**Kick-off: remote-controlled four-wheel-drive hybrid mower**

Our dealers sell to contractors who mow banks, orchards and the ground under solar panels. Walking behind a mower there is unsafe, so their crews need one that is driven by radio from level ground. It cuts with petrol power and travels electrically on all four wheels. We plan 600 machines a year.

**Size.** It must pass a 950 mm gate, stand in 1,100 mm of van floor, and clear panels 600 mm above the ground, even with the transmitter laid on top. Mass is at most 115 kg. Crews hoist it by its frame, so any upper frame member must take half the weight, lifted vertically at its middle.

**Work.**
- Cut at least 450 mm wide, at two or more heights between 50 and 90 mm.
- Work on slopes of 30 degrees at 4 km/h or more.
- Travel is rated at 24 V and 1,400 W in all, with 35 N m continuous at each wheel. The cutter is rated at 14 N m.
- A working day must need no mains charge.
- Blade tips stay under the 96.5 m/s of the mower standards.

**Control.** Radio reach is 100 m. A stop control on the machine, or a lost signal, must stop travel, hold the machine on the slope and stop the engine.

**Surroundings.** Wet cuttings, dust, rain, stones hidden in the grass and constant engine vibration. Crews set the height and change worn cutting parts in the field with hand tools.

**Making.** We are a sheet-metal and machining works. Hardened dies and moulds are open only for parts that we need at least 2,000 of a year. Final assembly is two people with hand tools.

## Design

**1. What a 30 degree bank asks of each wheel**

At the 115 kg limit the slope pulls with 115 × 9.81 × sin 30° = 564 N. On 330 mm tyres that is 564 × 0.165 / 4 = 23 N m a wheel. A rolling drag of 0.15 adds 6 N m. Turning on the spot on level ground takes about 31 N m, with the same drag and a sideways grip of 0.6. So the drive needs 35 N m continuously, a short reserve for ruts and stones, and a brake that holds 23 N m without current.

**2. Getting a 500 mm cut through a 950 mm gate**

Steered wheels lose. Turned by 35 degrees, a 330 × 100 tyre takes 165 sin 35° + 50 cos 35° = 136 mm each side of its centre. Beside a 540 mm deck that makes 1,084 mm. Fixed wheels steered by speed difference stay at 830 mm. The axles are 634 mm apart and the track is 730 mm, which keeps the scrubbing torque low.

The engine has a vertical shaft and stands over the cutter, which it drives directly. A horizontal shaft would need a right-angle drive above the blades. The 223 cc, 4.4 kW engine tops out at 447 mm.

The skirts are 534 mm apart inside, which leaves 17 mm on each side of the 500 mm circle.

**3. Forty to one beside each wheel**

Four brushed 24 V, 350 W, 3,000 rpm motors give 1.11 N m each. A worm at about 60% efficiency would leave 27 N m at the wheel, which is too little. Two spur stages, 10:65 and 12:74, make 40.1:1. At 80% they give 35 N m and 75 rpm, or 4.7 km/h. The controller's 45 A limit gives 88 N m, and after 2 s it holds each motor to 22 A, about 43 N m.

- **Gears.** At 88 N m the last mesh carries 88 / 0.046 = 1.9 kN on 13 mm of face, so the gears are case-hardened 16MnCr5.
- **Bearings.** The wheel's centre lies 44 mm outside the 6204 bearing, and the 6002 sits 31 mm further in. With the machine on two wheels, the 6204 takes 564 × 75 / 31 = 1.4 kN.
- **Hub.** It sits on a 1 in 10 taper. The M12 nut at 60 N m gives about 160 N m by friction, and the key only backs it up.
- **Brake.** A spring-applied brake in the motor gives 1.3 × 40.1 = 52 N m at the wheel.
- **Housing.** Case and cover are needed 2,400 times a year each, so both may have dies. They are A380, with 4 mm walls and draft, and only seats, joint faces and holes are machined. The case is also the motor's front end shield.

**4. Carrying the wheels on 3 mm sheet**

The deck is one S235 sheet with bent skirts. A wheel load of 564 N, 95 mm outside the skirt, bends it with 54 N m. The four M8 bolts of each gearbox therefore screw into a 10 mm plate welded behind the skirt, and the lower pair, 27 mm below the upper, takes 54 / (2 × 0.027) = 1.0 kN each. A 40 × 4 mm rib behind each pair of plates carries the moment across. A third rib and two bearers frame the engine, to lift the deck's own frequencies above the engine's 50 Hz. That is still to be measured.

The upper frame is 30 × 30 × 2 mm tube. Half the weight at the middle of the 653 mm top rail gives 92 N m, or about 48 MPa.

**5. Blades that meet stones, at three heights**

A rigid blade passes every stone's blow to the crankshaft. Two blades on pivots 150 mm out swing back instead. At 3,000 rpm the tips run at 0.25 × 314 = 79 m/s, and each blade pulls with about 2.9 kN.

Moving the whole deck would mean moving four gearboxes. Instead the blade holder slides on a keyed adapter on the crankshaft. Two M10 cone-point screws lock it in countersinks 10 mm apart, at 80, 70 or 60 mm, and a ball plunger holds it meanwhile. At 60 mm the pivot bushes are 57 mm above the ground and the skirts end at 55 mm, so there is no lower setting.

**6. A day without a socket**

With a rolling drag of 0.15 and 65% efficiency, level mowing takes 1,128 N × 0.15 × 1.3 m/s / 0.65 = 340 W for travel. Eight hours would need 2.7 kWh, or some 70 kg of lead-acid batteries. So the engine also drives a 1 kW generator through an XPZ 687 belt, and two 12 V, 12 Ah batteries only buffer it and start the engine. The generator stands on a swinging plate, which tensions the belt. A tray under the deck keeps cuttings off the belt at 80 and 70 mm. At 60 mm the sleeve drops out of the tray's hole and leaves 14 mm open round the adapter, which a brush ring must still close.

**7. Stopping without software**

Main switch and stop button lie in series in the control supply. Opening either one cuts the motor bridges and the contactor, sets the brakes and earths the ignition, even if the contactor sticks. The controller does the same on a lost signal. The aerial stands outside the aluminium control box.

Each motor's leads (4 mm²) and brake leads (0.5 mm²) run in 11.5 mm conduit to the box. Battery cables are 16 mm². No cable crosses a turning joint. The box has filtered vents, a foam lid seal and a drain at each corner.

**8. Making**

- Deck, ribs, brackets, covers and box: laser-cut, bent where needed, powder-coated. No press tools. Battery cover and control box are 1.5 mm aluminium EN AW-5754, with TIG seams. In steel they would weigh 5 kg more, and the machine with its larger engine and generator 118 kg. The seams are to be tested under the engine's vibration.
- Frame: sawn and mitred tube, welded.
- Gear case and cover: die-cast, then milled.
- Shafts, gears, hubs, pulleys, adapter and sleeve: turned; gears hobbed and hardened.
- Blades: laser-cut spring steel, hardened and ground.
- Pads, seals and gaskets: cut with steel-rule dies.
- Bought: engine, motors with brakes, wheels, generator, batteries, bearings, belt, radio, switchgear, throttle control and the four stands, which are not drawn.

**9. Assembly and service**

1. Weld plates, pockets, ribs, bearers, trays and frame to the deck; coat.
2. Fit the battery cover's sides, then engine, generator, pulleys, belt and guard.
3. Strap in the batteries and close the cover.
4. Bolt on the wired control box.
5. Bolt the gearboxes, ready built by the workshop, to the skirts, plug them in, and close the lid.
6. Fit the throttle, then adapter and blade holder from below.
7. Push in the flap rods, each taking up seven flaps. Fit hubs and wheels.

Height and blades are changed from below with hand tools, engine stopped, main switch off and the machine on stands. Four stands come with it, each with a hollow for one tyre and rated at 150 kg, more than the whole machine weighs. Crews hoist it onto them by its frame.

**10. Check against the brief**

The model that follows has none of the changes that this text calls for; all of them must be there before it is released.

| Target | Verdict |
|---|---|
| 950 wide, 1,100 long | Met as drawn: 830 and 964 mm; spikes may add 120 mm to the width, and guards 136 mm to the length |
| 600 high | Met as drawn: 452 mm at the upright throttle knob, about 490 mm with the transmitter on top; to be worked out again with the larger engine |
| 115 kg | Tight with the larger engine and generator: the parts as drawn add up to about 100 kg, but these two, now 16 and 4 kg, grow with their power by about 9 and 4 kg. That makes 113 kg and leaves 2 kg for fuel, oil, guards, spikes and the flywheel brake together. What these weigh beyond that must come off deck and frame; to be weighed |
| Hoisting | Met: about 50 MPa in top rail and crossbar, the longest members, and under 100 MPa at the crossbar's vent hole, where S235 yields at 235 MPa; welds to be tested |
| 450 cut, two heights | Met: 500 mm; 80, 70 and 60 mm |
| 30 degrees | Climbing takes 29 of the 35 N m if the wheels share evenly; the lower ones carry more, and their torque is to be worked out. Brake met: 52 N m against 23, or 46 if only two wheels hold. Tipping at rest ruled out: a centre of mass midway between the axles would have to lie 317 / tan 30° = 549 mm up, above the whole machine, and one 100 mm nearer the lower wheels 217 / tan 30° = 376 mm up, above nearly all of its mass. Grip with spikes and the engine's oil supply to be tested |
| 4 km/h | Met: 4.7 km/h |
| 24 V, 1,400 W, 35 N m a wheel | Met by motors and gears, missed by the supply: with all four at their rating and 3 A for the control supply it falls 39 A short, and the 12 Ah batteries bridge that for less than 20 minutes. Generator, belt, regulator and generator fuse must carry at least 75 A × 27.6 V = 2.1 kW |
| Cutter 14 N m | Missed while charging: the generator at full load takes nearly 4 N m and leaves about 10. With the larger generator the engine must give 14 + 8 = 22 N m, or 6.9 kW at 3,000 rpm; room, height and mass then have to be worked out again |
| No mains charge | To be tested with the larger generator: 36 A of charge covers level work, but four motors at their rating draw 72 A |
| Tip speed | Met at 3,000 rpm: 79 of 96.5 m/s. The limit is reached at 3,680 rpm, so the governor's stop must keep the engine below that even without load |
| 100 m radio, rain and dust | To be tested |
| Stop and lost signal | Provided in the circuit; to be tested |
| Field work with hand tools | Every fixing takes hand tools; reaching them from below, with the machine on its stands, is to be tested |
| Assembly by two with hand tools | The gearboxes need a press and a case warmed to 80 °C, and the clinch nuts and standoffs a press: the workshop must do this beforehand. The rest is to be tried |

Weak spots still to be mended:
- The blades have no brake and run down with the engine. It needs a spring-applied flywheel brake that the control supply holds off; the stopping time is to be measured against the mower standards.
- The free flaps at front and rear don't keep a foot from the blades, and nothing senses an obstacle. The operator has to keep people away. Fixed guards outside the flaps must keep feet out of the blade circle; their height and reach are to be worked out so that they clear the foot of a 30 degree bank, and they will press tall grass down.
- Climbing 30 degrees already takes a grip of tan 30° = 0.58, which leaves little for turning on the spot there. Crews have to turn in wide arcs or on flatter ground. The wheels need steel spikes, whose hold on wet grass at 30 degrees is to be tested. So is turning on the spot with them on level ground: at a grip of 0.9 it takes all of the 43 N m that the controller holds.

design.py (build123d, millimetres) builds the pieces and their assembly, and ends with product, the parts list, where each made piece names the folder of its shop programs. Its other words: bodies: what moves as one, the first standing still; joins: how the copies of a body hold; joints: a tree, each at 0 in the pose drawn; stops: copies that meet at the end of a range; couples: gears, screws, belts and cables; followers: pushed along until they touch; rolls: how it runs on the floor; cables: drawn only; order: each copy with the way it comes from, and how far; show: about six seconds of the product at work; along: threaded on before the wire is fixed; yearly: how many are made in a year; spec: the ratings, loads, sizes and flows of such a product; drives: what moves each axis. Part 1 of 4:

FILE: design.py
"""Remote-controlled four-wheel-drive hybrid mower. x to the machine's right, y forward, z up."""
from copy import deepcopy
from functools import cache
from math import acos, asin, atan2, cos, degrees, dist, pi, radians, sin, sqrt, tan

from build123d import *


CUT, KEEP = Mode.SUBTRACT, Mode.INTERSECT
SIDES = (-1, 1)
CLEAR = {3: 3.4, 4: 4.5, 5: 5.5, 6: 6.6, 8: 9, 10: 11}  # clearance holes, ISO 273
CLINCH_HOLE = {5: 6.4, 6: 8.7}
STANDOFF_HOLE, STANDOFF_H = 7.1, 10


def polar(radius, angle, about=(0, 0)):
    return about[0] + radius * cos(radians(angle)), about[1] + radius * sin(radians(angle))


def mirrored(points):
    return [(side * x, y) for side in SIDES for x, y in points]


# Axes
AXLE_Z, FRONT_Y, REAR_Y, TRACK = 165, 312, -322, 730
CUTTER_Y, GENERATOR_Y = 44, -179
CUT_HEIGHT, CUT_D = 80, 500
HEIGHT_STEP, HEIGHT_TRAVEL = 10, 20  # 80, 70 or 60, so that the blades always run above the edge of the skirts

# Deck
HALF_W, DECK_Z, DECK_T, SKIRT_Z = 270, 158, 3, 55
DECK_FRONT, DECK_REAR, LIP, LIP_ANGLE = 420, -436, 20, 45
UNDER_Z = DECK_Z - DECK_T
POCKET_X, POCKET_W, POCKET_Z, POCKET_T, DRAIN_D = 177, 118, 115, 2, 8
PLATE_T, PLATE_W, PLATE_Z = 10, 144, (96, 150)  # motor plates
PLATE_CORNER = (28, 31)  # cut off below, so that the end flaps swing higher than the cut
RIB_T, RIB_H, RIB_GAP = 4, 40, 0.5  # a rib behind each pair of motor plates carries the wheels' moment across the deck
ENGINE_RIB_Y, BEARER_X = 161, 106  # a third rib and two bearers frame the engine, and lift the deck's modes over its 50 Hz
RIB_Y = (FRONT_Y - PLATE_W / 2, REAR_Y - PLATE_W / 2, ENGINE_RIB_Y)  # their front faces
CRANK_HOLE, GENERATOR_HOLE, VENT_D = 70, (80, (-47, 56)), 6
CLIPS = mirrored([(236, y) for y in (170, 74, -20)])
LEAD_CLIP_AT, LEAD_CLIP_D = (-84, -62), 12  # for the two leads to the engine

# Rails: tube 30 x 30 x 2
TUBE, TUBE_WALL, TUBE_R = 30, 2, 3
RAIL_X, RAIL_Z, SLOPE = HALF_W - TUBE / 2, 380, 36
TAIL_Y, KNEE_Y, NOSE_Y = -412, 241, 398
NOSE_Z = RAIL_Z - (NOSE_Y - KNEE_Y) * tan(radians(SLOPE))
CROSSBAR_DOWN = 104  # from the knee, along the slope
CROSSBAR_VENT = 4  # in its underside, for the welding
# Length on the centre line, and the mitre at each end
TOP_RAIL = (KNEE_Y - TAIL_Y, 45, SLOPE / 2)
SLOPING_RAIL = ((NOSE_Y - KNEE_Y) / cos(radians(SLOPE)), SLOPE / 2, (90 - SLOPE) / 2)
FRONT_POST = (NOSE_Z - DECK_Z, (90 - SLOPE) / 2, 0)
REAR_POST = (RAIL_Z - DECK_Z, 0, 45)
CROSSBAR = (2 * RAIL_X - TUBE, 0, 0)

# Flaps
FLAP_COUNT, FLAP_PITCH, FLAP_W, FLAP_H, FLAP_T = 7, 76, 74, 80, 1.5
FLAP_EYE, FLAP_CURL, FLAP_HANG = 11, 280, 8
ROD_D, ROD_Z, ROD_Y = 10, 138, (402, -424)
ROD_X, ROD_HOLE = (DECK_T - HALF_W, HALF_W + 2), 10.5  # screwed to the left skirt, and free to slide in the right one
ROD_THREAD, ROD_TAPPED, ROD_DRILLED = 5, 12, 16

# Gearbox, in its own frame: origin on the axle at the skirt's outer face, y up
MOTOR_AT = (0, 40)
FIRST = dict(module=0.8, pinion=10, wheel=65, shift=0.4)
SECOND = dict(module=1.25, pinion=12, wheel=74, shift=0.3)
BACKLASH = 0.06
FIRST_SPAN, SECOND_SPAN = (s["module"] * (s["pinion"] + s["wheel"]) / 2 for s in (FIRST, SECOND))
LAY_ANGLE = 90 + degrees(acos((SECOND_SPAN**2 + MOTOR_AT[1] ** 2 - FIRST_SPAN**2) / (2 * SECOND_SPAN * MOTOR_AT[1])))
LAY_AT, AXLE_AT = polar(SECOND_SPAN, LAY_ANGLE), (0, 0)
CASE_R, LOBE_R, CASE_WALL, DRAFT, CORE_DRAFT, STOCK, BLEND = 54, 33, 4, 1.5, 3, 0.6, 0.8
CASE_BACK, CASE_FLOOR, CASE_FACE, GASKET_T = 11, 15, 34, 0.5
COVER_FACE, COVER_FLOOR, COVER_BACK = CASE_FACE + GASKET_T, 41, 45
RING_R, RING_BORE, RING_Z, CAN_SEAT = 53, 96, 2, 4
NOSE_STEPS = ((56, 62), (44, 68))  # diameter, height
BOSS_D, EAR_D, EAR_RIB = 11, 16, 7
CASE_RIB_D, CASE_RIBS = 5, [polar(CASE_R, a, MOTOR_AT) for a in (40, 80)]
FILLER_AT, FILLER_THREAD, FILLER_BOSS = (18, 62), 8, (16, 49)  # takes 40 g of lithium EP gear grease, NLGI 1, and then the breather
EAR_R = 64
EARS = [polar(EAR_R, a) for a in (-26, -60, -120, -154)]
COVER_SCREWS = [polar(55, 20, MOTOR_AT), polar(55, 100, MOTOR_AT), polar(34, 128, LAY_AT), polar(56.5, 180), polar(55, -90), polar(55, -3)]
DOWELS = [polar(55, 60, MOTOR_AT), polar(55, -139)]
DOWEL_D, DOWEL_L, DOWEL_DEPTH, COVER_THREAD = 4, 12, 6, 11
TIE_R, TIE_ANGLE = 43, 50
TIE_BOLTS = [polar(TIE_R, TIE_ANGLE + a, MOTOR_AT) for a in (0, 180)]
# Bore, outside, width, and the outside of the inner ring
BEARINGS = {"608": (8, 22, 7, 12.5), "6001": (12, 28, 8, 17.1), "6002": (15, 32, 9, 20.4), "6204": (20, 47, 14, 28.6)}
MOTOR_BEARING_Z, LAY_BEARING_Z, AXLE_BEARING_Z = 4, (8, 41), (15.5, 44)
END_FLOAT = 0.3  # over the bearings in the cover; shims, picked at assembly, take up all but 0.05 of it
WHEEL_SHIM, LAY_SHIM = (37, 47, 0.25), (16, 22, 0.25)  # DIN 988
LAY_FLOOR, AXLE_FLOOR = LAY_BEARING_Z[1] + BEARINGS["608"][2] + END_FLOAT, AXLE_BEARING_Z[1] + BEARINGS["6204"][2] + END_FLOAT
SEAL, SEAL_Z, SEAL_STOP_D, RELIEF, PINION_WAY = (20, 35, 7), 59, 28, 0.8, 22
FIRST_Z, PINION_Z, GEAR_Z, GEAR_HUB = (17, 25), (25, 40), (26, 39), (34, 42)
FIRST_BORE, FIRST_PRESS, GEAR_BORE, GEAR_PRESS, LEAD = 12, 0.03, 22, 0.04, 0.5
BEARING_FIT, LAY_FIT = 0.01, 0.006  # the inner rings are tight on their shafts: m5, and k5 on the layshaft
SEAT_FIT, SEAT_PLAY = 0.01, 0.01  # the motor's outer ring is tight (N7); the others slide (H7)
TAPER, TAPER_Z = 1 / 10, (69, 97)  # the hub's seat, which starts at the wheel bearing's diameter
FIRST_KEY, FIRST_KEY_Z, GEAR_KEY, GEAR_KEY_Z, HUB_KEY, HUB_KEY_Z = (4, 4, 8), 20.5, (6, 6, 14), 34, (5, 5, 20), 83  # DIN 6885
KEY_SUNK = 0.6  # the share of a key's height that lies in the shaft

# Hub and wheel: 6 inch split rim
WHEEL_Z, RIM_T, RIM_HOLE, RIM_R, RIM_HALF = TRACK / 2 - HALF_W, 2, 60, 87, 36
HUB_Z, HUB_FLANGE, HUB_END, HUB_RECESS = 70, (108, 83, WHEEL_Z - RIM_T), 98, (46, 64)
WHEEL_BOLTS = [polar(45, 45 + 90 * k) for k in range(4)]
TYRE_R, CARCASS_R, SHOULDER_R, TYRE_HALF, LUGS, LUG_W, LUG_ANGLE = AXLE_Z, 152, 151, 50, 14, 11, 52
SIDEWALL_RINGS = ((94, 43.5), (117, 49))  # radius, and half the width over them

# Wheel motor
CAN_D, CAN_WALL, CAN_END, SHIELD_D, SHIELD_END = 101, 2.5, -56, 106, -67
MOTOR_OUTLET, OUTLET_HIGH, OUTLET_REACH, OUTLET_RISE = (0, -32), 13, 16, 25
SHIELD_FLOOR, COMMUTATOR_Z, STACK_Z = SHIELD_END + 4, (-48, -39), (-33, -6)
BRAKE_D, BRAKE_END, BRAKE_DISC = 56, -49, (46, -53, -50.5)  # springs clamp the disc unless the coil has current

# Cutter and belt drive
CRANK_D, CRANK_KEY, CRANK_END, CRANK_BOLT = 22.225, (4.76, 4.76, 56), 78, 9.525  # 7/8 inch shaft, 3/16 key, 3/8-24 UNF
CRANK_BORE = 22.25  # what slides on it
ENGINE_BOLTS = [polar(101.5, a) for a in (90, 210, 330)]
BELT_Z, PULLEY_W, ENGINE_PITCH_D, GENERATOR_PITCH_D = 139, 18, 90, 63
BELT_PITCH_W, BELT_OVER, BELT_H, GROOVE_OVER, GROOVE_DEPTH = 8.5, 1.75, 8, 2, 11  # section SPZ, ISO 4183
ADAPTER_D, ADAPTER_Z = 38, (76, BELT_Z - PULLEY_W / 2)
DRIVE_KEY, DRIVE_KEY_Z, DRIVE_KEY_PLAY = (8, 7, 45), 103.5, 0.05  # DIN 6885; it drives the blade holder at every height
LOCK_D, LOCK_Z, LOCK_L, LOCK_POINT, LOCK_ANGLES = 10, 112, 16, 2.5, (-60, 60)  # cone-point screws, ISO 4027, across from the key
LOCK_SEAT, DETENT_SEAT, SEAT_PILOT = 8, 4, (2.5, 1)  # countersinks in the adapter; their pilot's diameter, and how far it goes past the cone
DETENT_D, DETENT_L, DETENT_BALL, DETENT_STROKE = 8, 16, 4.5, 1.5  # a ball plunger keeps the holder up while the screws are set
STOP_WASHER, PULLEY_WASHER = (44, 10, 8), (24, 5.5, 4)  # outside, hole, thickness
BLADE_T, BLADE_W, BLADE_R, BLADE_LAND, BLADE_BEVEL = 4, 50, 150, 0.5, 30
BAR_T, BAR_Z, BAR_WAIST = 8, CUT_HEIGHT + BLADE_T + 0.4, 90
SLEEVE_D, SLEEVE_BORE, SLEEVE_PLAY, SLEEVE_SPIGOT = 62, 46, 0.1, (54, 4)
BUSH_D, BUSH_FLANGE, BUSH_PLAY, BLADE_BOLT = 28, (38, 3), 0.5, 12
BLADE_BOLT_L, BLADE_HEAD, HEAD_SUNK, BLADE_NUT_H = 30, 26.88, 0.2, 12  # ISO 10642; the head lies in the bush, above the skirts' edge at every height
BAR_HOLE, BAR_MOUTH = 12.2, 15  # a close hole, countersunk below for the root of the bolt's head; the nut clamps bush and bar
GENERATOR_D, GENERATOR_H, GENERATOR_SPIGOT, GENERATOR_SHAFT, GENERATOR_KEY = 110, 125, 50, 15, (5, 5, 14)
GENERATOR_SCREWS = [polar(35, 45 + 90 * k) for k in range(4)]
SWING_T, SWING_ARM, SWING_SEAT = 6, 85, (40, 42)
SWING_IN, SWING_OUT = 18, 12  # the generator's travel, to fit the belt and to take it up
WELD_NUT = (14, 6.5)  # M8, DIN 928
GUARD_W, GUARD_Z, GUARD_Y, GUARD_LIP, GUARD_TAB, GUARD_HOLE = 124, 120, (-232, 118), 10, 24, SLEEVE_D + 4
GUARD_BOLTS = mirrored([(82, -84), (82, 104)])  # clear of the generator plate's swing

# Battery bay
SHEET = 1.5
BAY_X, BAY_FRONT, BAY_BACK, BAY_TOP, BAY_FLANGE, BAY_FOOT = 234, -62, -256, 389, 24, 25
NOTCH_X, NOTCH_Y = 165, -138
BAY_SLOTS, BAY_SLOT = [(y, 280) for y in (-115, -140, -165, -190)], (100, 8)
BACK_SLOTS, BACK_SLOT = [(20 * k, 215) for k in range(-4, 5)], (70, 8)  # let out the generator's cooling air
BAY_BOLTS = [(248, y) for y in (-82, -158, -234)]
BACK_SCREWS = mirrored([(221, 190), (221, 305)])
TOP_SCREWS, BACK_FLANGE_Z = mirrored([(200, 374)]), 325
TAB_AT, TAB_W, TOP_FLANGE = (-150, 352), 24, 14  # a tab on each side of the top takes a screw below the rail
STIFFENER_Y, STIFFENER_LEG = -166, 20  # an angle under the top, behind the notch
BATTERY, BATTERY_AT, PAD_T, PAD_SQUEEZE, TRAY_T = (98, 151, 95), (166, -150), 10, 3.2, 2
BATTERY_Z = DECK_Z + TRAY_T + PAD_T - PAD_SQUEEZE
STRAP_T, STRAP_W, STRAP_FOOT, STRAP_PLAY, STRAP_HOLE = 3, 30, 18, 1.5, BATTERY[1] / 2 + 16  # it holds the pad squeezed
TRAY_WALL, STRIP, STRIP_SQUEEZE = 20, (140, 14, 5), 1.6  # foam strips on the walls take up the battery's tolerance
TRAY_HALF = BATTERY[0] / 2 + STRIP[2] - STRIP_SQUEEZE
POST_AT = (34, 60)
GROMMETS, GROMMET_HOLE = mirrored([(100, 290)]), 28
POWER_D, CONTROL_D, GROMMET_WAYS = 8, 5, (3, -5)  # two leads pierce each grommet, so far out and down from its middle
REGULATOR_AT, REGULATOR_PITCH, FUSE_AT, FUSE_PITCH = (0, 332), 70, (110, 340), 60
FUSE_BOX, FUSE_STUDS = (80, 50, 20), (25, 12)
SOCKET_AT, SOCKET_PITCH, SOCKET_HOLE = (200, 345), 36, 16

# Control box
LID_AT, LID_TILT, LID_HALF, LID_FLANGE, LID_PLAY = (0, -357.5, 369), 11, (165, 80), 24, 0.7
BOX_X, BOX_FRONT, BOX_REAR = LID_HALF[0] + SHEET - LID_PLAY, -278, -436
LID = Pos(LID_AT) * Rot(LID_TILT, 0, 0)
SEAL_T, SEAL_W, SEAL_SQUEEZE = 5, 10, 1.6
WEEP, WEEP_X = (12, 5), 150  # a drain at each corner, whichever way the machine leans
LID_SCREWS = [(y, -16) for y in (-64, 66)]
RIVET_HOLE, RIVET_HEAD, RIVET_L = 7.1, (8.4, 0.5), 9  # their heads and two coats of powder fill the lid's play at each screw
STOP_AT, METER_AT, SWITCH_AT, PANEL_HOLE, METER_HOLE = (-72, -25), (-2, -25), (98, -25), 22.5, (50, 25)
STOP_TRAVEL, SWITCH_TURN = 5, 90
FAN_AT, FAN, FAN_T, FAN_PITCH, VENT_RINGS = (-365, 268), 80, 25, 71.5, (11, 22, 33)
FAN_HOLES = [(a * FAN_PITCH / 2, b * FAN_PITCH / 2) for a in SIDES for b in SIDES]
FAN_SCREWS = [(FAN_AT[0] + y, FAN_AT[1] + z) for y, z in FAN_HOLES]
FILTER_T = 6  # behind each vent
ENTRY_AT = (-303, 322)  # where the conduits of two motors enter each side
CABLE_TIE_W, CABLE_TIE_X = 4.8, SHEET + 2.5  # a cable tie behind the grommet takes their pull
CONDUIT_D, CLIP_REACH = 11.5, 14  # NW 8.5, for the leads of a motor and its brake; the conduit is corrugated
BOX_BOLTS = mirrored([(152, -296), (152, -380)])
BOARD, BOARD_T, BOARD_AT, BOARD_Z = (190, 140), 1.6, (-45, -357), DECK_Z + STANDOFF_H
BOARD_HOLES = [(0, -9)] + [(x, y) for x in (-88, 0, 88) for y in (-63, 63)]
# The middle of each plug on the board, and how high its lead enters it
PLUGS = {"rear left": (-63, 59, 16), "front left": (-21, 59, 16), "front right": (21, 59, 16), "rear right": (63, 59, 16), "plus": (18, -11, 14),
         "minus": (-18, -11, 14), "fan": (-72, -63, 7), "meter": (16, -63, 7), "radio": (-20, -63, 7), "engine": (70, -63, 9), "coil": (88, -44, 7),
         "stop": (-88, -44, 9)}
TERMINAL_PIN, TERMINAL_PINS = 1.45, [(2.54 * (k % 6 - 2.5), 2.54 * (k // 6 - 2.5)) for k in range(36)]  # pressed in
FUSE_PEG, MOTOR_FUSES = 2.4, {name: (x - 10.5, 50) for name, (x, _, _) in list(PLUGS.items())[:4]}
AERIAL_AT, AERIAL_STUD = (-418, 306), (6, 12)
CONTACTOR_AT, CONTACTOR_PITCH, RECEIVER_AT, RECEIVER_PITCH = (100, -325), 60, (100, -400), 56
STANDOFFS = [(BOARD_AT[0] + x, BOARD_AT[1] + y) for x, y in BOARD_HOLES] + [
    (x + side * pitch / 2, y) for (x, y), pitch in ((CONTACTOR_AT, CONTACTOR_PITCH), (RECEIVER_AT, RECEIVER_PITCH)) for side in SIDES]

# Throttle and transmitter
BRACKET_T, BRACKET_Y, BRACKET_Z = 6, (-132, -58), (330, 390)
THROTTLE_AT, THROTTLE_LEAN, THROTTLE_SCREWS = (-HALF_W - BRACKET_T, -84, 366), 20, [(-16, -24), (16, -24)]
TRANSMITTER_AT, TRANSMITTER, TRANSMITTER_SEAM = (0, -197, BAY_TOP), (206, 104, 50), 22
STICK_X, HANDLE_FEET, HANDLE_LEAN, DISPLAY = 70, (86, 40), 32, (70, 46)

# Engine, about its crankshaft at the deck: Rato RV225-X. It is bought
CROWN_Z, CROWN_Y, CROWN_ALONG, CROWN_ACROSS = 288, -14, 620, 235  # the shroud's top and its two radii
BLOWER_Z, SHROUD_Z, TANK_Y, CAP_AT, PULL_AT, CYLINDER_AT = 182, 222, -84, (-82, -122), (74, -102), (-30, 112)
BROW = [(0, 221), (56, 211), (90, 188), (111, 156), (124, 112), (126, 55), (123, -15), (116, -80), (104, -140)]
HOOD = [(0, 207), (38, 202), (68, 185), (90, 150), (106, 104), (114, 48), (115, -15), (110, -80), (98, -140)]
TAIL = [(130, -70), (62, -108), (38, -124), (12, -130)]
GRILLE_OUTER = [(27, 168), (57, 148), (83, 112), (98, 70), (105, 22), (106, -20), (104, -48)]
GRILLE_INNER = [(104, -48), (82, -22), (57, 8), (39, 52), (31, 92), (27, 130), (27, 168)]
MESH_PITCH, MESH_HOLE, BADGE_R = 8.4, 6.6, 42
HOOD_SEAM = [(0, 180), (29, 173), (59, 152), (86, 114), (101, 70), (108, 22), (109, -20), (106, -80), (94, -140)]
SHIELD_BADGE = [(14, 153), (13, 164), (7, 173), (0, 177)]
NAME_PLATE = ((59, 168), (0, 186), (30, 196), (0, 201))  # its tip, the middle of its hollow edge, its corner, the middle of its front edge
SCOOP = ((113, 106), (88, 168), (42, 207), (94, 172))  # on the brow: rear tip, inner edge, front tip, outer edge
TAIL_PIPE, TAIL_PIPE_TURN = (185, 100), 50  # the deflector turns the gas rearward, into the gap between the tyres


# ---------------------------------------------------------------- features used throughout
def rounds(d, z0, z1, at=((0, 0),), mode=Mode.ADD, plane=Plane.XY, draft=0):
    """Bosses or holes from z0 to z1 over a plane; with draft they narrow toward z1."""
    high = abs(z1 - z0)
    feet = [Plane(plane.from_local_coords((x, y, z0)), plane.x_dir, plane.z_dir * (1 if z1 > z0 else -1)) for x, y in at]
    top = d / 2 - high * tan(radians(draft))
    add([Solid.make_cone(d / 2, top, high, foot) if draft else Solid.make_cylinder(d / 2, high, foot) for foot in feet], mode=mode)


def holes(d, z0, z1, at=((0, 0),), plane=Plane.XY, draft=0):
    rounds(d, z0, z1, at, CUT, plane, draft)


def slab(x, y, z, corner=0, edge=0):
    """A block between the given limits, with rounded upright corners and rounded top and bottom edges."""
    with BuildPart() as part:
        with Locations((sum(x) / 2, sum(y) / 2, sum(z) / 2)):
            Box(x[1] - x[0], y[1] - y[0], z[1] - z[0])
        if corner:
            fillet(part.edges().filter_by(Axis.Z), corner)
        if edge:
            fillet(part.edges().filter_by(Plane.XY), edge)
    return part.part


def about(half):
    return -half, half


def outline(points, plane=Plane.XZ):
    """A closed profile; on the XZ plane its points are (radius, height)."""
    return Face(Wire.make_polygon([plane.from_local_coords(p) for p in points]))


def hull(circles, z=0):
    """The face that a band round these circles encloses; (centre, radius), anticlockwise."""
    pairs = list(zip(circles, circles[1:] + circles[:1]))
    ways = [degrees(atan2(b[1] - a[1], b[0] - a[0]) - acos((ra - rb) / dist(a, b))) for (a, ra), (b, rb) in pairs]
    edges = []
    for k, ((a, ra), (b, rb)) in enumerate(pairs):
        sweep_angle = (ways[k] - ways[k - 1]) % 360
        edges.append(Edge.make_three_point_arc(*[(*polar(ra, ways[k - 1] + f * sweep_angle, a), z) for f in (0, 0.5, 1)]))
        edges.append(Edge.make_line((*polar(ra, ways[k], a), z), (*polar(rb, ways[k], b), z)))
    return Face(Wire(edges))


def flange(root, onward, inward, width, t, leg, angle=90, radius=None):
    """A bend and its leg. root: the middle of the edge, on the bend's hollow side. The inside radius is one thickness unless given."""
    r, onward, inward = radius or t, Vector(onward), Vector(inward)
    across = onward.cross(inward)
    centre = Vector(root) + inward * r - across * (width / 2)
    arc = lambda size: [centre + (onward * sin(radians(f * angle)) - inward * cos(radians(f * angle))) * size for f in (0, 0.5, 1)]
    inner, outer = arc(r), arc(r + t)
    run = (onward * cos(radians(angle)) + inward * sin(radians(angle))) * leg
    corners = [inner[2], inner[2] + run, outer[2] + run, outer[2]] if leg else [inner[2], outer[2]]
    edges = [Edge.make_three_point_arc(*inner), *(Edge.make_line(a, b) for a, b in zip(corners, corners[1:])),
             Edge.make_three_point_arc(*outer), Edge.make_line(outer[0], inner[0])]
    return Solid.extrude(Face(Wire(edges)), across * width)


def arc_slot(radius, start, sweep_angle, width):
    with BuildSketch() as slot:
        SlotArc(Edge.make_three_point_arc(*[polar(radius, start + f * sweep_angle) for f in (0, 0.5, 1)]), width)
    return slot.face()


def tip_d(module, teeth, shift):
    return module * (teeth + 2 + 2 * shift)


def involute_teeth(module, teeth, shift, z):
    """A spur gear's outline, 20 degrees pressure angle, one tooth on +x."""
    pitch, pressure = module * teeth / 2, radians(20)
    base, tip, root = pitch * cos(pressure), tip_d(module, teeth, shift) / 2, pitch - module * (1.25 - shift)
    inv = lambda a: tan(a) - a
    half = (module * (pi / 2 + 2 * shift * tan(pressure)) - BACKLASH) / (2 * pitch) + inv(pressure)
    low = max(base, root)
    flank = [(r, degrees(half - inv(acos(base / r)))) for r in (low + (tip - low) * (k / 5) ** 1.5 for k in range(6))]
    step, edges = 360 / teeth, []
    for k in range(teeth):
        at = lambda r, a: (*polar(r, k * step + a), z)
        foot = flank[0][1]
        for side in SIDES:
            edges.append(Edge.make_spline([at(r, side * a) for r, a in flank]))
            if root < low:
                edges.append(Edge.make_line(at(root, side * foot), at(low, side * foot)))
        edges.append(Edge.make_three_point_arc(at(tip, -flank[-1][1]), at(tip, 0), at(tip, flank[-1][1])))
        edges.append(Edge.make_three_point_arc(at(root, foot), at(root, step / 2), at(root, step - foot)))
    return Face(Wire(edges))


def meshing(stage, turned, line):
    """The pinion's angle when its wheel is turned so far, and the pinion lies that way from it."""
    return line + 180 + (0.5 + (line - turned) * stage["wheel"] / 360) * 360 / stage["pinion"]


def stepped(steps, start):
    """The outside of a shaft from (diameter, end, chamfer at its start, chamfer at its end) of each step."""
    points = []
    for d, end, first, last in steps:
        points += [(d / 2 - first, start), (d / 2, start + first)] if first else [(d / 2, start)]
        points += [(d / 2, end - last), (d / 2 - last, end)] if last else [(d / 2, end)]
        start = end
    return points


def bored(d, z0, z1, lead=LEAD):
    """A bore with a lead-in at both ends, from its top down."""
    return [(d / 2 + lead, z1), (d / 2, z1 - lead), (d / 2, z0 + lead), (d / 2 + lead, z0)]


def keyway_top(bore, key):
    return round(bore / 2 + key[1] * (1 - KEY_SUNK) + 0.3, 1)


def hub_keyway(bore, key, z0, z1):
    add(slab((0, keyway_top(bore, key)), about(key[0] / 2), (z0, z1)), mode=CUT)


def key_place(shaft_d, key, z):
    """Where a key lies in a shaft along z, on the shaft's +x side."""
    return Location(Plane((shaft_d / 2 - key[1] * KEY_SUNK, 0, z), (0, 0, 1), (1, 0, 0)))


SIDEWAYS = Plane.YZ  # local (y, z), along x
LENGTHWAYS = Plane.XZ  # local (x, z), along -y
UP, DOWN = (0, 0, 1), (0, 0, -1)


# ---------------------------------------------------------------- chassis
def ear_holes(axle_y):
    return [(axle_y + x, AXLE_Z + y) for x, y in EARS]


def make_deck():
    flat, middle, length = HALF_W - 2 * DECK_T, (DECK_FRONT + DECK_REAR) / 2, DECK_FRONT - DECK_REAR
    with BuildPart() as deck:
        add(slab(about(flat), (DECK_REAR, DECK_FRONT), (UNDER_Z, DECK_Z)))
        for side, end in zip(SIDES, (DECK_REAR, DECK_FRONT)):
            add(flange((side * flat, middle, UNDER_Z), (side, 0, 0), DOWN, length, DECK_T, UNDER_Z - DECK_T - SKIRT_Z))
            add(flange((0, end, UNDER_Z), (0, side, 0), DOWN, 2 * flat - 2, DECK_T, LIP, LIP_ANGLE))
        # Notches for the motors, and their bolts
        for y in (FRONT_Y, REAR_Y):
            for x in ((-HALF_W - 20, -POCKET_X), (POCKET_X, HALF_W + 20)):
                add(slab(x, (y - POCKET_W / 2, y + POCKET_W / 2), (PLATE_Z[1], DECK_Z), corner=8), mode=CUT)
            holes(CLEAR[8], -HALF_W, HALF_W, ear_holes(y), SIDEWAYS)
        for side, d in zip(SIDES, (CLEAR[ROD_THREAD], ROD_HOLE)):
            holes(d, 0, side * HALF_W, [(y, ROD_Z) for y in ROD_Y], SIDEWAYS)
        add(Pos(0, GENERATOR_Y) * slab(about(GENERATOR_HOLE[0] / 2), GENERATOR_HOLE[1], (UNDER_Z, DECK_Z), corner=16), mode=CUT)
        for d, places in (
            (CRANK_HOLE, [(0, CUTTER_Y)]),
            (CLEAR[8], [(x, CUTTER_Y + y) for x, y in ENGINE_BOLTS] + mirrored([(SWING_ARM, GENERATOR_Y)])),
            (CLEAR[6], BOX_BOLTS + mirrored(BAY_BOLTS)),
            (CLINCH_HOLE[6], GUARD_BOLTS + strap_bolts()),
            (CLEAR[5], CLIPS + [LEAD_CLIP_AT]),
            (VENT_D, mirrored([(RAIL_X - 5, TAIL_Y), (RAIL_X - 5, NOSE_Y)])),  # vents of the welded posts
        ):
            holes(d, UNDER_Z, DECK_Z, places)
    return deck.part


def strap_bolts():
    return mirrored([(BATTERY_AT[0], BATTERY_AT[1] + end * STRAP_HOLE) for end in SIDES])


def make_motor_pocket():
    """A tray under each notch; x runs outward from its closed end."""
    t, length, flat = POCKET_T, HALF_W - DECK_T - PLATE_T - POCKET_X, POCKET_W / 2 - POCKET_T
    wall = UNDER_Z - POCKET_Z - t
    with BuildPart() as pocket:
        add(slab((t, length), about(flat), (-t, 0)))
        for side in SIDES:
            add(flange(((t + length) / 2, side * flat, 0), (0, side, 0), UP, length - t, t, wall))
        add(flange((t, 0, 0), (-1, 0, 0), UP, 2 * flat - 1, t, wall))
        holes(DRAIN_D, -t, 0, [(length - 16, 0)])
    return pocket.part


def make_motor_plate():
    half, low, high = PLATE_W / 2, PLATE_Z[0] - AXLE_Z, PLATE_Z[1] - AXLE_Z
    edge = [(half - PLATE_CORNER[0], low), (half, low + PLATE_CORNER[1]), (half, high)]
    with BuildPart() as plate:
        extrude(outline(edge + [(-x, y) for x, y in edge[::-1]], Plane.XY), PLATE_T, UP)
        fillet(plate.edges().filter_by(Axis.Z), 6)
        holes(8, 0, PLATE_T, EARS)
    return plate.part


def make_cross_rib():
    """Flat, in (x, z) of the machine; its upper corners clear the bends of the skirts."""
    with BuildPart() as rib:
        add(slab(about(HALF_W - DECK_T - RIB_GAP), (UNDER_Z - RIB_H, UNDER_Z), (0, RIB_T)))
        chamfer(rib.edges().filter_by(Axis.Z).group_by(Axis.Y)[-1], DECK_T + 2)
    return rib.part


def make_engine_bearer():
    """Flat, in (y, z) of the machine; it runs from the rear rib to the one ahead of the engine."""
    with BuildPart() as bearer:
        add(slab((RIB_Y[1], RIB_Y[2] - RIB_T), (UNDER_Z - RIB_H, UNDER_Z), (0, RIB_T)))
    return bearer.part


def tube(length, first, last):
    """Square tube along x; the mitres make its +y side the long one."""
    with BuildPart() as part:
        with BuildSketch(Plane.YZ.offset(-TUBE)):
            RectangleRounded(TUBE, TUBE, TUBE_R)
            RectangleRounded(TUBE - 2 * TUBE_WALL, TUBE - 2 * TUBE_WALL, TUBE_R - TUBE_WALL, mode=CUT)
        extrude(amount=length + 2 * TUBE)
        split(bisect_by=Plane((0, 0, 0), z_dir=polar(1, first)))
        split(bisect_by=Plane((length, 0, 0), z_dir=polar(1, 180 - last)))
    return part.part


def make_top_rail():
    return tube(*TOP_RAIL)


def make_sloping_rail():
    return tube(*SLOPING_RAIL)


def make_front_post():
    return tube(*FRONT_POST)


def make_rear_post():
    return tube(*REAR_POST)


def make_crossbar():
    with BuildPart() as bar:
        add(tube(*CROSSBAR))
        holes(CROSSBAR_VENT, 0, TUBE, [(CROSSBAR[0] / 2, 0)], LENGTHWAYS)
    return bar.part


def make_lever_bracket():
    with BuildPart() as bracket:
        add(slab(BRACKET_Y, BRACKET_Z, (0, BRACKET_T), corner=6))
        holes(5, 0, BRACKET_T, [(THROTTLE_AT[1] + y, THROTTLE_AT[2] + z) for y, z in THROTTLE_SCREWS])
    return bracket.part


def make_flap_rod():
    """It is pushed in through the right skirt and the flaps' eyes, up to the left skirt."""
    with BuildPart() as rod:
        rounds(ROD_D, *ROD_X, plane=SIDEWAYS)
        holes(ROD_THREAD, ROD_X[0], ROD_X[0] + ROD_TAPPED, plane=SIDEWAYS)
        holes(4.2, ROD_X[0], ROD_X[0] + ROD_DRILLED, plane=SIDEWAYS)
    return rod.part


def make_flap():
    """Hangs from its curled eye, which lies along x."""
    r = FLAP_EYE / 2
    with BuildPart() as flap:
        add(slab(about(FLAP_W / 2), (r, r + FLAP_T), (-FLAP_H, 0)))
        add(flange((0, r, 0), UP, (0, -1, 0), FLAP_W, FLAP_T, 0, FLAP_CURL, r))
        fillet(flap.edges().filter_by(Axis.Y).group_by(Axis.Z)[0], 3)
    return flap.part


# ---------------------------------------------------------------- gearbox
def case_outline(inset, z):
    """Round about axle and motor"""
    return hull([(AXLE_AT, CASE_R - inset), (MOTOR_AT, CASE_R - inset), (LAY_AT, LOBE_R - inset)], z)


def case_body(inset, face, back, draft, edge):
    """The gearbox's outline, drafted from the parting face to its back, where the edge is rounded."""
    start = case_outline(inset, face)
    with BuildPart() as part:
        extrude(start if back > face else -start, abs(back - face), taper=draft)
        fillet(part.faces().sort_by(Axis.Z)[-1 if back > face else 0].edges(), edge)
    return part.part


def inside_corners(part):
    """The edges where two faces meet in a hollow corner; the floors of small cored holes are left out."""
    beside, corners = {}, []
    for face in part.faces():
        for edge in face.edges():
            beside.setdefault(edge, []).append(face)
    for edge, faces in beside.items():
        a, b = (face.normal_at(edge @ 0.5) for face in (faces[0], faces[-1]))
        if a.dot(b) < 0.9 and not (edge.is_closed and edge.length < 30) and part.is_inside(edge @ 0.5 + (a - b).normalized() * 0.02):
            corners.append(edge)
    return corners


@cache
def gear_case_casting():
    """The case as it leaves the die. It is also the motor's front end shield."""
    face, seat = CASE_FACE + STOCK, CAN_SEAT - STOCK
    with BuildPart() as case:
        add(case_body(0, face, CASE_BACK, DRAFT, 0.3))
        rounds(BOSS_D, face, CASE_BACK + 1, COVER_SCREWS + DOWELS, draft=DRAFT)
        rounds(CASE_RIB_D, face, CASE_BACK + 1, CASE_RIBS, draft=DRAFT)
        rounds(EAR_D + 1, face, -STOCK, EARS, draft=DRAFT)
        for x, y in EARS:
            with BuildSketch(Plane(origin=(0, 0, face), x_dir=(x, y, 0), z_dir=DOWN)):
                with Locations((CASE_R + 1, 0)):
                    Rectangle(6, EAR_RIB)
            extrude(amount=face - CASE_BACK - 1, taper=DRAFT)
        # Motor side: the ring for the can, and bosses for two bearings and the tie bolts
        rounds(2 * RING_R, CASE_BACK, RING_Z, [MOTOR_AT], draft=DRAFT)
        holes(RING_BORE + 1, RING_Z, CASE_BACK, [MOTOR_AT], draft=CORE_DRAFT)
        rounds(BEARINGS["6001"][1] + 8, CASE_BACK, seat, [MOTOR_AT], draft=CORE_DRAFT)
        rounds(BEARINGS["608"][1] + 7.5, CASE_BACK, seat, [LAY_AT], draft=CORE_DRAFT)
        rounds(BOSS_D + 2, CASE_BACK, seat, TIE_BOLTS, draft=CORE_DRAFT)
        holes(BEARINGS["6001"][1] - STOCK, seat, MOTOR_BEARING_Z + BEARINGS["6001"][2] - STOCK, [MOTOR_AT], draft=CORE_DRAFT)
        # Gear side
        add(case_body(CASE_WALL, face, CASE_FLOOR, DRAFT + 0.5, 1.5), mode=CUT)
        top = AXLE_BEARING_Z[0] + BEARINGS["6002"][2]
        rounds(BEARINGS["6002"][1] + 9, CASE_FLOOR, top, draft=CORE_DRAFT)
        holes(BEARINGS["6002"][1] - STOCK, top, AXLE_BEARING_Z[0] + STOCK, draft=CORE_DRAFT)
        holes(BEARINGS["608"][1] - STOCK, CASE_FLOOR, LAY_BEARING_Z[0] + STOCK, [LAY_AT], draft=CORE_DRAFT)
        # Blends along the bosses; the ears, the ledges under the screw bosses and the ring's foot go without
        by_ear = lambda edge: min(dist(tuple(edge @ 0.5)[:2], ear) for ear in EARS) < EAR_D / 2 + 1
        on_ledge = lambda edge: not edge.is_closed and all(abs((edge @ end).Z - CASE_BACK - 1) < 0.5 for end in (0, 1))
        fillet([e for e in inside_corners(case.solid()) if 6 < e.length < pi * RING_BORE and not by_ear(e) and not on_ledge(e)], BLEND)
        # Cored holes, which keep the bosses from sinking
        holes(8.4, face, 2, EARS, draft=1.8)
        holes(3.9, seat, CASE_BACK + 1, TIE_BOLTS, draft=CORE_DRAFT)
        holes(3.9, face, face - 11, COVER_SCREWS, draft=CORE_DRAFT)
        holes(3.4, face, face - 7, DOWELS, draft=CORE_DRAFT)
        holes(3.9, CASE_BACK, CASE_BACK + 10, COVER_SCREWS + DOWELS, draft=CORE_DRAFT)
    return case.part


def seat_cut(d, mouth, floor, at, relief=0, play=SEAT_PLAY):
    """A machined bearing seat with its lead-in, and a relief that frees the inner ring."""
    way = 1 if floor > mouth else -1
    holes(d + play, mouth, floor, [at])
    holes(d + 2 * LEAD, mouth, mouth + way * 2 * LEAD, [at], draft=45)
    if relief:
        holes(relief, floor, floor + way * RELIEF, [at])


def make_gear_case():
    with BuildPart() as case:
        add(gear_case_casting())
        split(bisect_by=Plane.XY.offset(CASE_FACE), keep=Keep.BOTTOM)
        split(bisect_by=Plane.XY)
        seat_cut(BEARINGS["6002"][1], AXLE_BEARING_Z[0] + BEARINGS["6002"][2], AXLE_BEARING_Z[0], AXLE_AT, 26)
        seat_cut(BEARINGS["608"][1], CASE_FLOOR, LAY_BEARING_Z[0], LAY_AT, 17)
        holes(CAN_D + 0.1, 0, CAN_SEAT, [MOTOR_AT])
        seat_cut(BEARINGS["6001"][1], CAN_SEAT, MOTOR_BEARING_Z + BEARINGS["6001"][2], MOTOR_AT, play=-SEAT_FIT)
        holes(PINION_WAY, CAN_SEAT, CASE_FLOOR, [MOTOR_AT])
        holes(CLEAR[8], 0, CASE_FACE, EARS)
        holes(5, CASE_FACE, CASE_FACE - COVER_THREAD, COVER_SCREWS)
        holes(4.2, CASE_FACE, CASE_BACK + 8, COVER_SCREWS)
        holes(DOWEL_D, CASE_FACE, CASE_FACE - DOWEL_DEPTH - 1, DOWELS)
        holes(DOWEL_D - 0.2, CASE_FACE, CASE_FACE - DOWEL_DEPTH - 2, DOWELS)
        holes(5, CAN_SEAT, CASE_FLOOR + 1, TIE_BOLTS)
    return case.part


@cache
def gear_cover_casting():
    face, nose, seal_stop = COVER_FACE - STOCK, NOSE_STEPS[1][1], SEAL_Z + SEAL[2]
    with BuildPart() as cover:
        add(case_body(0, face, COVER_BACK, DRAFT, 2))
        rounds(BOSS_D, face, COVER_BACK, COVER_SCREWS + DOWELS, draft=DRAFT)
        rounds(BEARINGS["608"][1] + 8, COVER_BACK - 2, LAY_FLOOR + CASE_WALL, [LAY_AT], draft=DRAFT)
        rounds(FILLER_BOSS[0], COVER_BACK - 2, FILLER_BOSS[1], [FILLER_AT], draft=DRAFT)
        for (d, top), foot in zip(NOSE_STEPS, (COVER_BACK, NOSE_STEPS[0][1])):
            rounds(d, foot, top, draft=DRAFT)
        fillet([e for e in cover.edges().filter_by(GeomType.CIRCLE) if e.is_closed and e.radius > 20 and e.center().Z < nose - 1], 1.5)
        add(case_body(CASE_WALL, face, COVER_FLOOR, CORE_DRAFT, 1.5), mode=CUT)
        holes(BEARINGS["608"][1] - STOCK, COVER_FLOOR, LAY_FLOOR - STOCK, [LAY_AT], draft=CORE_DRAFT)
        holes(BEARINGS["6204"][1] - STOCK, COVER_FLOOR, AXLE_FLOOR - STOCK, draft=CORE_DRAFT - 0.5)
        holes(SEAL[1] - STOCK, AXLE_FLOOR - STOCK, seal_stop - STOCK, draft=CORE_DRAFT)
        fillet(inside_corners(cover.solid()), BLEND)
        holes(6, COVER_FLOOR, FILLER_BOSS[1] - 3, [FILLER_AT], draft=CORE_DRAFT)
        holes(5, face, COVER_BACK - 1, COVER_SCREWS, draft=CORE_DRAFT)
        holes(3.5, face, COVER_BACK - 1, DOWELS, draft=CORE_DRAFT)
    return cover.part


def make_gear_cover():
    with BuildPart() as cover:
        add(gear_cover_casting())
        split(bisect_by=Plane.XY.offset(COVER_FACE))
        seat_cut(BEARINGS["608"][1], COVER_FLOOR, LAY_FLOOR, LAY_AT, 17)
        seat_cut(BEARINGS["6204"][1], COVER_FLOOR, AXLE_FLOOR, AXLE_AT)
        seat_cut(SEAL[1], AXLE_FLOOR, SEAL_Z + SEAL[2], AXLE_AT, play=0)
        holes(SEAL_STOP_D, SEAL_Z, NOSE_STEPS[1][1])
        holes(FILLER_THREAD, COVER_FLOOR, FILLER_BOSS[1], [FILLER_AT])
        holes(CLEAR[5], COVER_FACE, COVER_BACK, COVER_SCREWS)
        holes(DOWEL_D + 0.05, COVER_FACE, COVER_BACK, DOWELS)
    return cover.part


def make_gasket():
    with BuildPart() as gasket:
        extrude(case_outline(0, 0), GASKET_T)
        rounds(BOSS_D, 0, GASKET_T, COVER_SCREWS + DOWELS)
        extrude(case_outline(CASE_WALL, 0), GASKET_T, mode=CUT)
        holes(CLEAR[5], 0, GASKET_T, COVER_SCREWS)
        holes(DOWEL_D + 0.4, 0, GASKET_T, DOWELS)
    return gasket.part


LAY_JOURNAL = BEARINGS["608"][0] + LAY_FIT
LAYSHAFT = [(LAY_JOURNAL, CASE_FLOOR, LEAD, 0), (FIRST_BORE + FIRST_PRESS, PINION_Z[0], 0.3, 0),
            (tip_d(SECOND["module"], SECOND["pinion"], SECOND["shift"]), PINION_Z[1], 0.3, 0.3),
            (11, LAY_BEARING_Z[1], 0, 0), (LAY_JOURNAL, LAY_BEARING_Z[1] + BEARINGS["608"][2], 0, LEAD)]


def cut_teeth(module, teeth, shift, z):
    """Takes the gaps between the teeth out of a turned blank."""
    ring = Face(Wire.make_circle(tip_d(module, teeth, shift) / 2 + 2, Plane.XY.offset(z[0])), [involute_teeth(module, teeth, shift, z[0]).outer_wire()])
    add(Solid.extrude(ring, (0, 0, z[1] - z[0])), mode=CUT)


def make_layshaft():
    profile = stepped(LAYSHAFT, LAY_BEARING_Z[0])
    with BuildPart() as shaft:
        revolve(outline([(0, profile[0][1]), *profile, (0, profile[-1][1])]), Axis.Z)
        cut_teeth(SECOND["module"], SECOND["pinion"], SECOND["shift"], PINION_Z)
        add(key_place(FIRST_BORE, FIRST_KEY, FIRST_KEY_Z) * make_key(*FIRST_KEY), mode=CUT)
    return shaft.part


FIRST_WHEEL = [(tip_d(FIRST["module"], FIRST["wheel"], -FIRST["shift"]), FIRST_Z[1], 0, 0)]
OUTPUT_GEAR = [(tip_d(SECOND["module"], SECOND["wheel"], -SECOND["shift"]), GEAR_Z[1], 0, 0), (*GEAR_HUB, 0, LEAD)]


def make_first_wheel():
    with BuildPart() as wheel:
        extrude(involute_teeth(FIRST["module"], FIRST["wheel"], -FIRST["shift"], FIRST_Z[0]), FIRST_Z[1] - FIRST_Z[0], UP)
        revolve(outline([(0, FIRST_Z[1]), *bored(FIRST_BORE, *FIRST_Z), (0, FIRST_Z[0])]), Axis.Z, mode=CUT)
        hub_keyway(FIRST_BORE, FIRST_KEY, *FIRST_Z)
    return wheel.part


def make_output_gear():
    with BuildPart() as gear:
        extrude(involute_teeth(SECOND["module"], SECOND["wheel"], -SECOND["shift"], GEAR_Z[0]), GEAR_Z[1] - GEAR_Z[0], UP)
        rounds(GEAR_HUB[0], GEAR_Z[1], GEAR_HUB[1])
        chamfer(gear.edges().sort_by(Axis.Z)[-1], LEAD)
        revolve(outline([(0, GEAR_HUB[1]), *bored(GEAR_BORE, GEAR_Z[0], GEAR_HUB[1]), (0, GEAR_Z[0])]), Axis.Z, mode=CUT)
        hub_keyway(GEAR_BORE, GEAR_KEY, GEAR_Z[0], GEAR_HUB[1])
    return gear.part


def on_taper(z, stock=0):
    """A point (radius, height) of the hub's seat."""
    return (BEARINGS["6204"][0] + BEARING_FIT - TAPER * (z - TAPER_Z[0])) / 2 + stock, z


SHAFT_END, SHAFT_THREAD, SHAFT_RELIEF = 117, 12, (9.4, TAPER_Z[1], TAPER_Z[1] + 3)
OUTPUT_SHAFT = [(BEARINGS["6002"][0] + BEARING_FIT, AXLE_BEARING_Z[0] + BEARINGS["6002"][2], LEAD, 0), (19, GEAR_Z[0] - 0.5, 0, 0),
                (GEAR_BORE + GEAR_PRESS, GEAR_HUB[1], LEAD, 0), (27, AXLE_BEARING_Z[1], 0, 0), (BEARINGS["6204"][0] + BEARING_FIT, TAPER_Z[0], 0, 0)]
SHAFT_TIP = stepped([(SHAFT_THREAD, SHAFT_END, 0, 1.2)], TAPER_Z[1])
HUB_KEY_D = 2 * on_taper(HUB_KEY_Z)[0]


def make_output_shaft():
    profile = [*stepped(OUTPUT_SHAFT, AXLE_BEARING_Z[0]), on_taper(TAPER_Z[1]), *SHAFT_TIP]
    d, z0, z1 = SHAFT_RELIEF
    with BuildPart() as shaft:
        revolve(outline([(0, profile[0][1]), *profile, (0, SHAFT_END)]), Axis.Z)
        revolve(outline([(d / 2, z0), (SHAFT_THREAD, z0), (SHAFT_THREAD, z1), (d / 2, z1)]), Axis.Z, mode=CUT)
        add(key_place(GEAR_BORE, GEAR_KEY, GEAR_KEY_Z) * make_key(*GEAR_KEY), mode=CUT)
        add(key_place(HUB_KEY_D, HUB_KEY, HUB_KEY_Z) * make_key(*HUB_KEY), mode=CUT)
    return shaft.part


HUB = [(52, HUB_FLANGE[1], LEAD, 0), (HUB_FLANGE[0], HUB_FLANGE[2], 1, 1), (RIM_HOLE - 0.2, HUB_END, 0, 1)]
HUB_BORE = [on_taper(HUB_END), on_taper(HUB_Z + LEAD), on_taper(HUB_Z, LEAD)]


def make_hub():
    """Its skirt overlaps the gearbox's nose and keeps grass from the seal. The nut, at 60 N m, draws it onto the taper,
    which then carries 160 N m by friction; the key only backs it up."""
    recess, mouth = HUB_RECESS
    with BuildPart() as hub:
        revolve(outline([*stepped(HUB, mouth), *HUB_BORE, (recess / 2, HUB_Z), (recess / 2, mouth)]), Axis.Z)
        hub_keyway(HUB_KEY_D, HUB_KEY, HUB_Z, HUB_END)
        holes(10, *HUB_FLANGE[1:], WHEEL_BOLTS)
    return hub.part


# ---------------------------------------------------------------- cutter and belt drive
def groove_half(height, pitch_d=ENGINE_PITCH_D):
    """Half the width of belt and groove, so far above the pitch line: 38 degrees, or 34 on pulleys up to 80."""
    return BELT_PITCH_W / 2 + height * tan(radians((38 if pitch_d > 80 else 34) / 2))


def pulley(pitch_d, bore, key):
    rim, half, floor = pitch_d / 2 + GROOVE_OVER, PULLEY_W / 2, GROOVE_OVER - GROOVE_DEPTH
    with BuildPart() as part:
        revolve(outline([*stepped([(2 * rim, half, LEAD, LEAD)], -half), *bored(bore, -half, half)]), Axis.Z)
        groove = [(pitch_d / 2 + h, side * groove_half(h, pitch_d)) for h, side in ((floor, -1), (GROOVE_OVER, -1), (GROOVE_OVER, 1), (floor, 1))]
        revolve(outline(groove), Axis.Z, mode=CUT)
        hub_keyway(bore, key, -half, half)
    return part.part


def make_engine_pulley():
    return pulley(ENGINE_PITCH_D, CRANK_BORE, CRANK_KEY)


def make_generator_pulley():
    return pulley(GENERATOR_PITCH_D, GENERATOR_SHAFT, GENERATOR_KEY)


ADAPTER = [(ADAPTER_D - SLEEVE_PLAY, ADAPTER_Z[1], LEAD, LEAD)]
ADAPTER_R = ADAPTER[0][0] / 2
# Angle, height and mouth of each countersink
ADAPTER_SEATS = [(angle, LOCK_Z - down, LOCK_SEAT if angle else DETENT_SEAT) for angle in (*LOCK_ANGLES, 0) for down in range(0, HEIGHT_TRAVEL + 1, HEIGHT_STEP)]


def radial(angle, z=0):
    """A plane through the cutter's axis, whose +z points outward at that angle."""
    return Plane((0, 0, z), UP, (*polar(1, angle), 0))


def make_adapter():
    """Keyed to the crankshaft. Its outer key drives the blade holder, and at each height the screws and the ball plunger have their seats."""
    with BuildPart() as adapter:
        revolve(outline([*stepped(ADAPTER, ADAPTER_Z[0]), *bored(CRANK_BORE, *ADAPTER_Z)]), Axis.Z)
        hub_keyway(CRANK_BORE, CRANK_KEY, *ADAPTER_Z)
        add(Rot(0, 0, 180) * key_place(ADAPTER_D, DRIVE_KEY, DRIVE_KEY_Z) * make_key(*DRIVE_KEY), mode=CUT)
        for angle, z, mouth in ADAPTER_SEATS:
            cone = (mouth - SEAT_PILOT[0]) / 2
            holes(mouth, ADAPTER_R, ADAPTER_R - cone, plane=radial(angle, z), draft=45)
            holes(SEAT_PILOT[0], ADAPTER_R, ADAPTER_R - cone - SEAT_PILOT[1], plane=radial(angle, z))
    return adapter.part


def thick_washer(d, hole, t):
    with BuildPart() as washer:
        rounds(d, 0, t)
        holes(hole, 0, t)
    return washer.part


def make_stop_washer():
    """The crank bolt, drawn up with 35 N m, clamps adapter and pulley through it."""
    return thick_washer(*STOP_WASHER)


def make_pulley_washer():
    return thick_washer(*PULLEY_WASHER)


SLEEVE_FOOT, SLEEVE_STOP = BAR_Z + BAR_T - SLEEVE_SPIGOT[1], ADAPTER_Z[0] + HEIGHT_TRAVEL

SLEEVE = [(SLEEVE_SPIGOT[0], BAR_Z + BAR_T, LEAD, 0), (SLEEVE_D, ADAPTER_Z[1], 0, 1)]
SLEEVE_KEYWAY = (DRIVE_KEY[0] + DRIVE_KEY_PLAY, DRIVE_KEY[1])
SLEEVE_THREADS = [(180 + angle, LOCK_D) for angle in LOCK_ANGLES] + [(180, DETENT_D)]  # from the keyway


def make_sleeve():
    """Slides on the adapter, between the pulley above and the stop washer in its recess. It is bored once the bar is welded on.
    The screws press its keyway's side of the bore against the adapter, so that it can't rock."""
    with BuildPart() as sleeve:
        bore = bored(ADAPTER_D, SLEEVE_STOP, ADAPTER_Z[1])
        revolve(outline([*stepped(SLEEVE, SLEEVE_FOOT), *bore, (SLEEVE_BORE / 2, SLEEVE_STOP), (SLEEVE_BORE / 2, SLEEVE_FOOT)]), Axis.Z)
        hub_keyway(ADAPTER_D, SLEEVE_KEYWAY, SLEEVE_STOP, ADAPTER_Z[1])
        for angle, d in SLEEVE_THREADS:
            holes(d, 0, SLEEVE_D, plane=radial(angle, LOCK_Z))
    return sleeve.part


def make_blade_bar():
    with BuildPart() as bar:
        end, waist = BLADE_W / 2, ((0, 0), BAR_WAIST / 2)
        extrude(hull([((-BLADE_R, 0), end), waist, ((BLADE_R, 0), end), waist]), BAR_T, UP)
        holes(SLEEVE_SPIGOT[0] + 0.3, 0, BAR_T)
        pivots = mirrored([(BLADE_R, 0)])
        holes(BAR_HOLE, 0, BAR_T, pivots)
        holes(BAR_MOUTH, 0, (BAR_MOUTH - BAR_HOLE) / 2, pivots, draft=45)
    return bar.part


BLADE_TIP = round(sqrt((CUT_D / 2) ** 2 - (BLADE_W / 2) ** 2) - BLADE_R)


def blade_blank():
    with BuildPart() as blank:
        add(slab((0, BLADE_TIP), about(BLADE_W / 2), (0, BLADE_T)))
        rounds(BLADE_W, 0, BLADE_T)
        holes(BUSH_D + BUSH_PLAY, 0, BLADE_T)
    return blank.part


def make_blade():
    """About its pivot; both long edges are bevelled."""
    half, bevel = BLADE_W / 2, (BLADE_T - BLADE_LAND) / tan(radians(BLADE_BEVEL))
    with BuildPart() as blade:
        add(blade_blank())
        for side in SIDES:
            wedge = outline([(side * half, BLADE_LAND), (side * half, BLADE_T), (side * (half - bevel), BLADE_T)], SIDEWAYS.offset(-half))
            extrude(wedge, BLADE_TIP + half, (1, 0, 0), mode=CUT)
    return blade.part


BUSH_H = BAR_Z - CUT_HEIGHT + 0.1
BLADE_BUSH = [(BUSH_FLANGE[0], 0, LEAD, 0), (BUSH_D, BUSH_H, 0, 0.3)]
BUSH_HOLE, BUSH_MOUTH, BLADE_BOLT_Z = BLADE_BOLT + 1, BLADE_HEAD + 2 * HEAD_SUNK, BAR_Z - BUSH_H - BUSH_FLANGE[1] + HEAD_SUNK
BUSH_BORE = [(BUSH_HOLE / 2, BUSH_H), (BUSH_HOLE / 2, (BUSH_MOUTH - BUSH_HOLE) / 2 - BUSH_FLANGE[1]), (BUSH_MOUTH / 2, -BUSH_FLANGE[1])]


def make_blade_bush():
    with BuildPart() as bush:
        revolve(outline([*stepped(BLADE_BUSH, -BUSH_FLANGE[1]), *BUSH_BORE]), Axis.Z)
    return bush.part


def make_generator_plate():
    """Swings about its left bolt to tension the belt, and is clamped through the slot."""
    (x, y), pivot = SWING_SEAT, (-SWING_ARM, 0)
    slack, taut = (degrees(asin(travel / SWING_ARM)) for travel in (-SWING_IN, SWING_OUT))
    corners = [pivot, (-x, -y), (x, -y), *(polar(2 * SWING_ARM, angle, pivot) for angle in (slack, taut)), (x, y), (-x, y)]
    with BuildPart() as plate:
        extrude(hull([(corner, 15) for corner in corners]), SWING_T, UP)
        holes(GENERATOR_SPIGOT + 0.4, 0, SWING_T)
        holes(CLEAR[6], 0, SWING_T, GENERATOR_SCREWS)
        holes(CLEAR[8], 0, SWING_T, [pivot])
        extrude(Pos(pivot) * arc_slot(2 * SWING_ARM, slack, taut - slack, CLEAR[8]), SWING_T, UP, mode=CUT)
    return plate.part


def make_belt_guard():
    """A closed tray, whose lips lie against the deck; only the sleeve passes through its floor."""
    t, flat, middle, length = SHEET, GUARD_W / 2 - SHEET, sum(GUARD_Y) / 2, GUARD_Y[1] - GUARD_Y[0]
    wall, lip = UNDER_Z - GUARD_Z - 3 * t, GUARD_W / 2 + 2 * t
    with BuildPart() as guard:
        add(slab(about(flat), GUARD_Y, (GUARD_Z - t, GUARD_Z)))
        for side, end in zip(SIDES, GUARD_Y):
            add(flange((side * flat, middle, GUARD_Z), (side, 0, 0), UP, length, t, wall))
            add(flange((side * (GUARD_W / 2 + t), middle, UNDER_Z - 2 * t), UP, (side, 0, 0), length, t, GUARD_LIP))
            add(flange((0, end, GUARD_Z), (0, side, 0), UP, 2 * flat - 1, t, wall + t))
        for x, y in GUARD_BOLTS:
            root = (lip + GUARD_LIP / 2) * (1 if x > 0 else -1)
            add(slab(sorted((root, x)), (y - GUARD_TAB / 2, y + GUARD_TAB / 2), (UNDER_Z - t, UNDER_Z)))
        rounds(GUARD_TAB, UNDER_Z - t, UNDER_Z, GUARD_BOLTS)
        holes(GUARD_HOLE, GUARD_Z - t, GUARD_Z, [(0, CUTTER_Y)])
        holes(CLEAR[6], UNDER_Z - t, UNDER_Z, GUARD_BOLTS)
    return guard.part


# ---------------------------------------------------------------- battery bay
def make_battery_tray():
    t, flat = TRAY_T, TRAY_HALF - TRAY_T
    with BuildPart() as tray:
        add(slab(about(flat), about(BATTERY[1] / 2 - 2), (0, t)))
        for side in SIDES:
            add(flange((side * flat, 0, t), (side, 0, 0), UP, BATTERY[1] - 4, t, TRAY_WALL))
    return tray.part


def make_battery_pad():
    with BuildPart() as pad:
        add(slab(about(BATTERY[0] / 2 - 2), about(BATTERY[1] / 2 - 3), (0, PAD_T), corner=5))
    return pad.part


def make_battery_strip():
    with BuildPart() as strip:
        add(slab(about(STRIP[0] / 2), about(STRIP[1] / 2), (0, STRIP[2]), corner=3))
    return strip.part


def make_battery_strap():
    t, top, flat = STRAP_T, BATTERY_Z - DECK_Z + BATTERY[2], BATTERY[1] / 2 + STRAP_PLAY - STRAP_T
    with BuildPart() as strap:
        add(slab(about(STRAP_W / 2), about(flat), (top, top + t)))
        for end in SIDES:
            add(flange((0, end * flat, top), (0, end, 0), DOWN, STRAP_W, t, top - 3 * t))
            add(flange((0, end * (flat + 2 * t), 2 * t), DOWN, (0, end, 0), STRAP_W, t, STRAP_FOOT))
        holes(CLEAR[6], 0, t, [(0, end * STRAP_HOLE) for end in SIDES])
    return strap.part
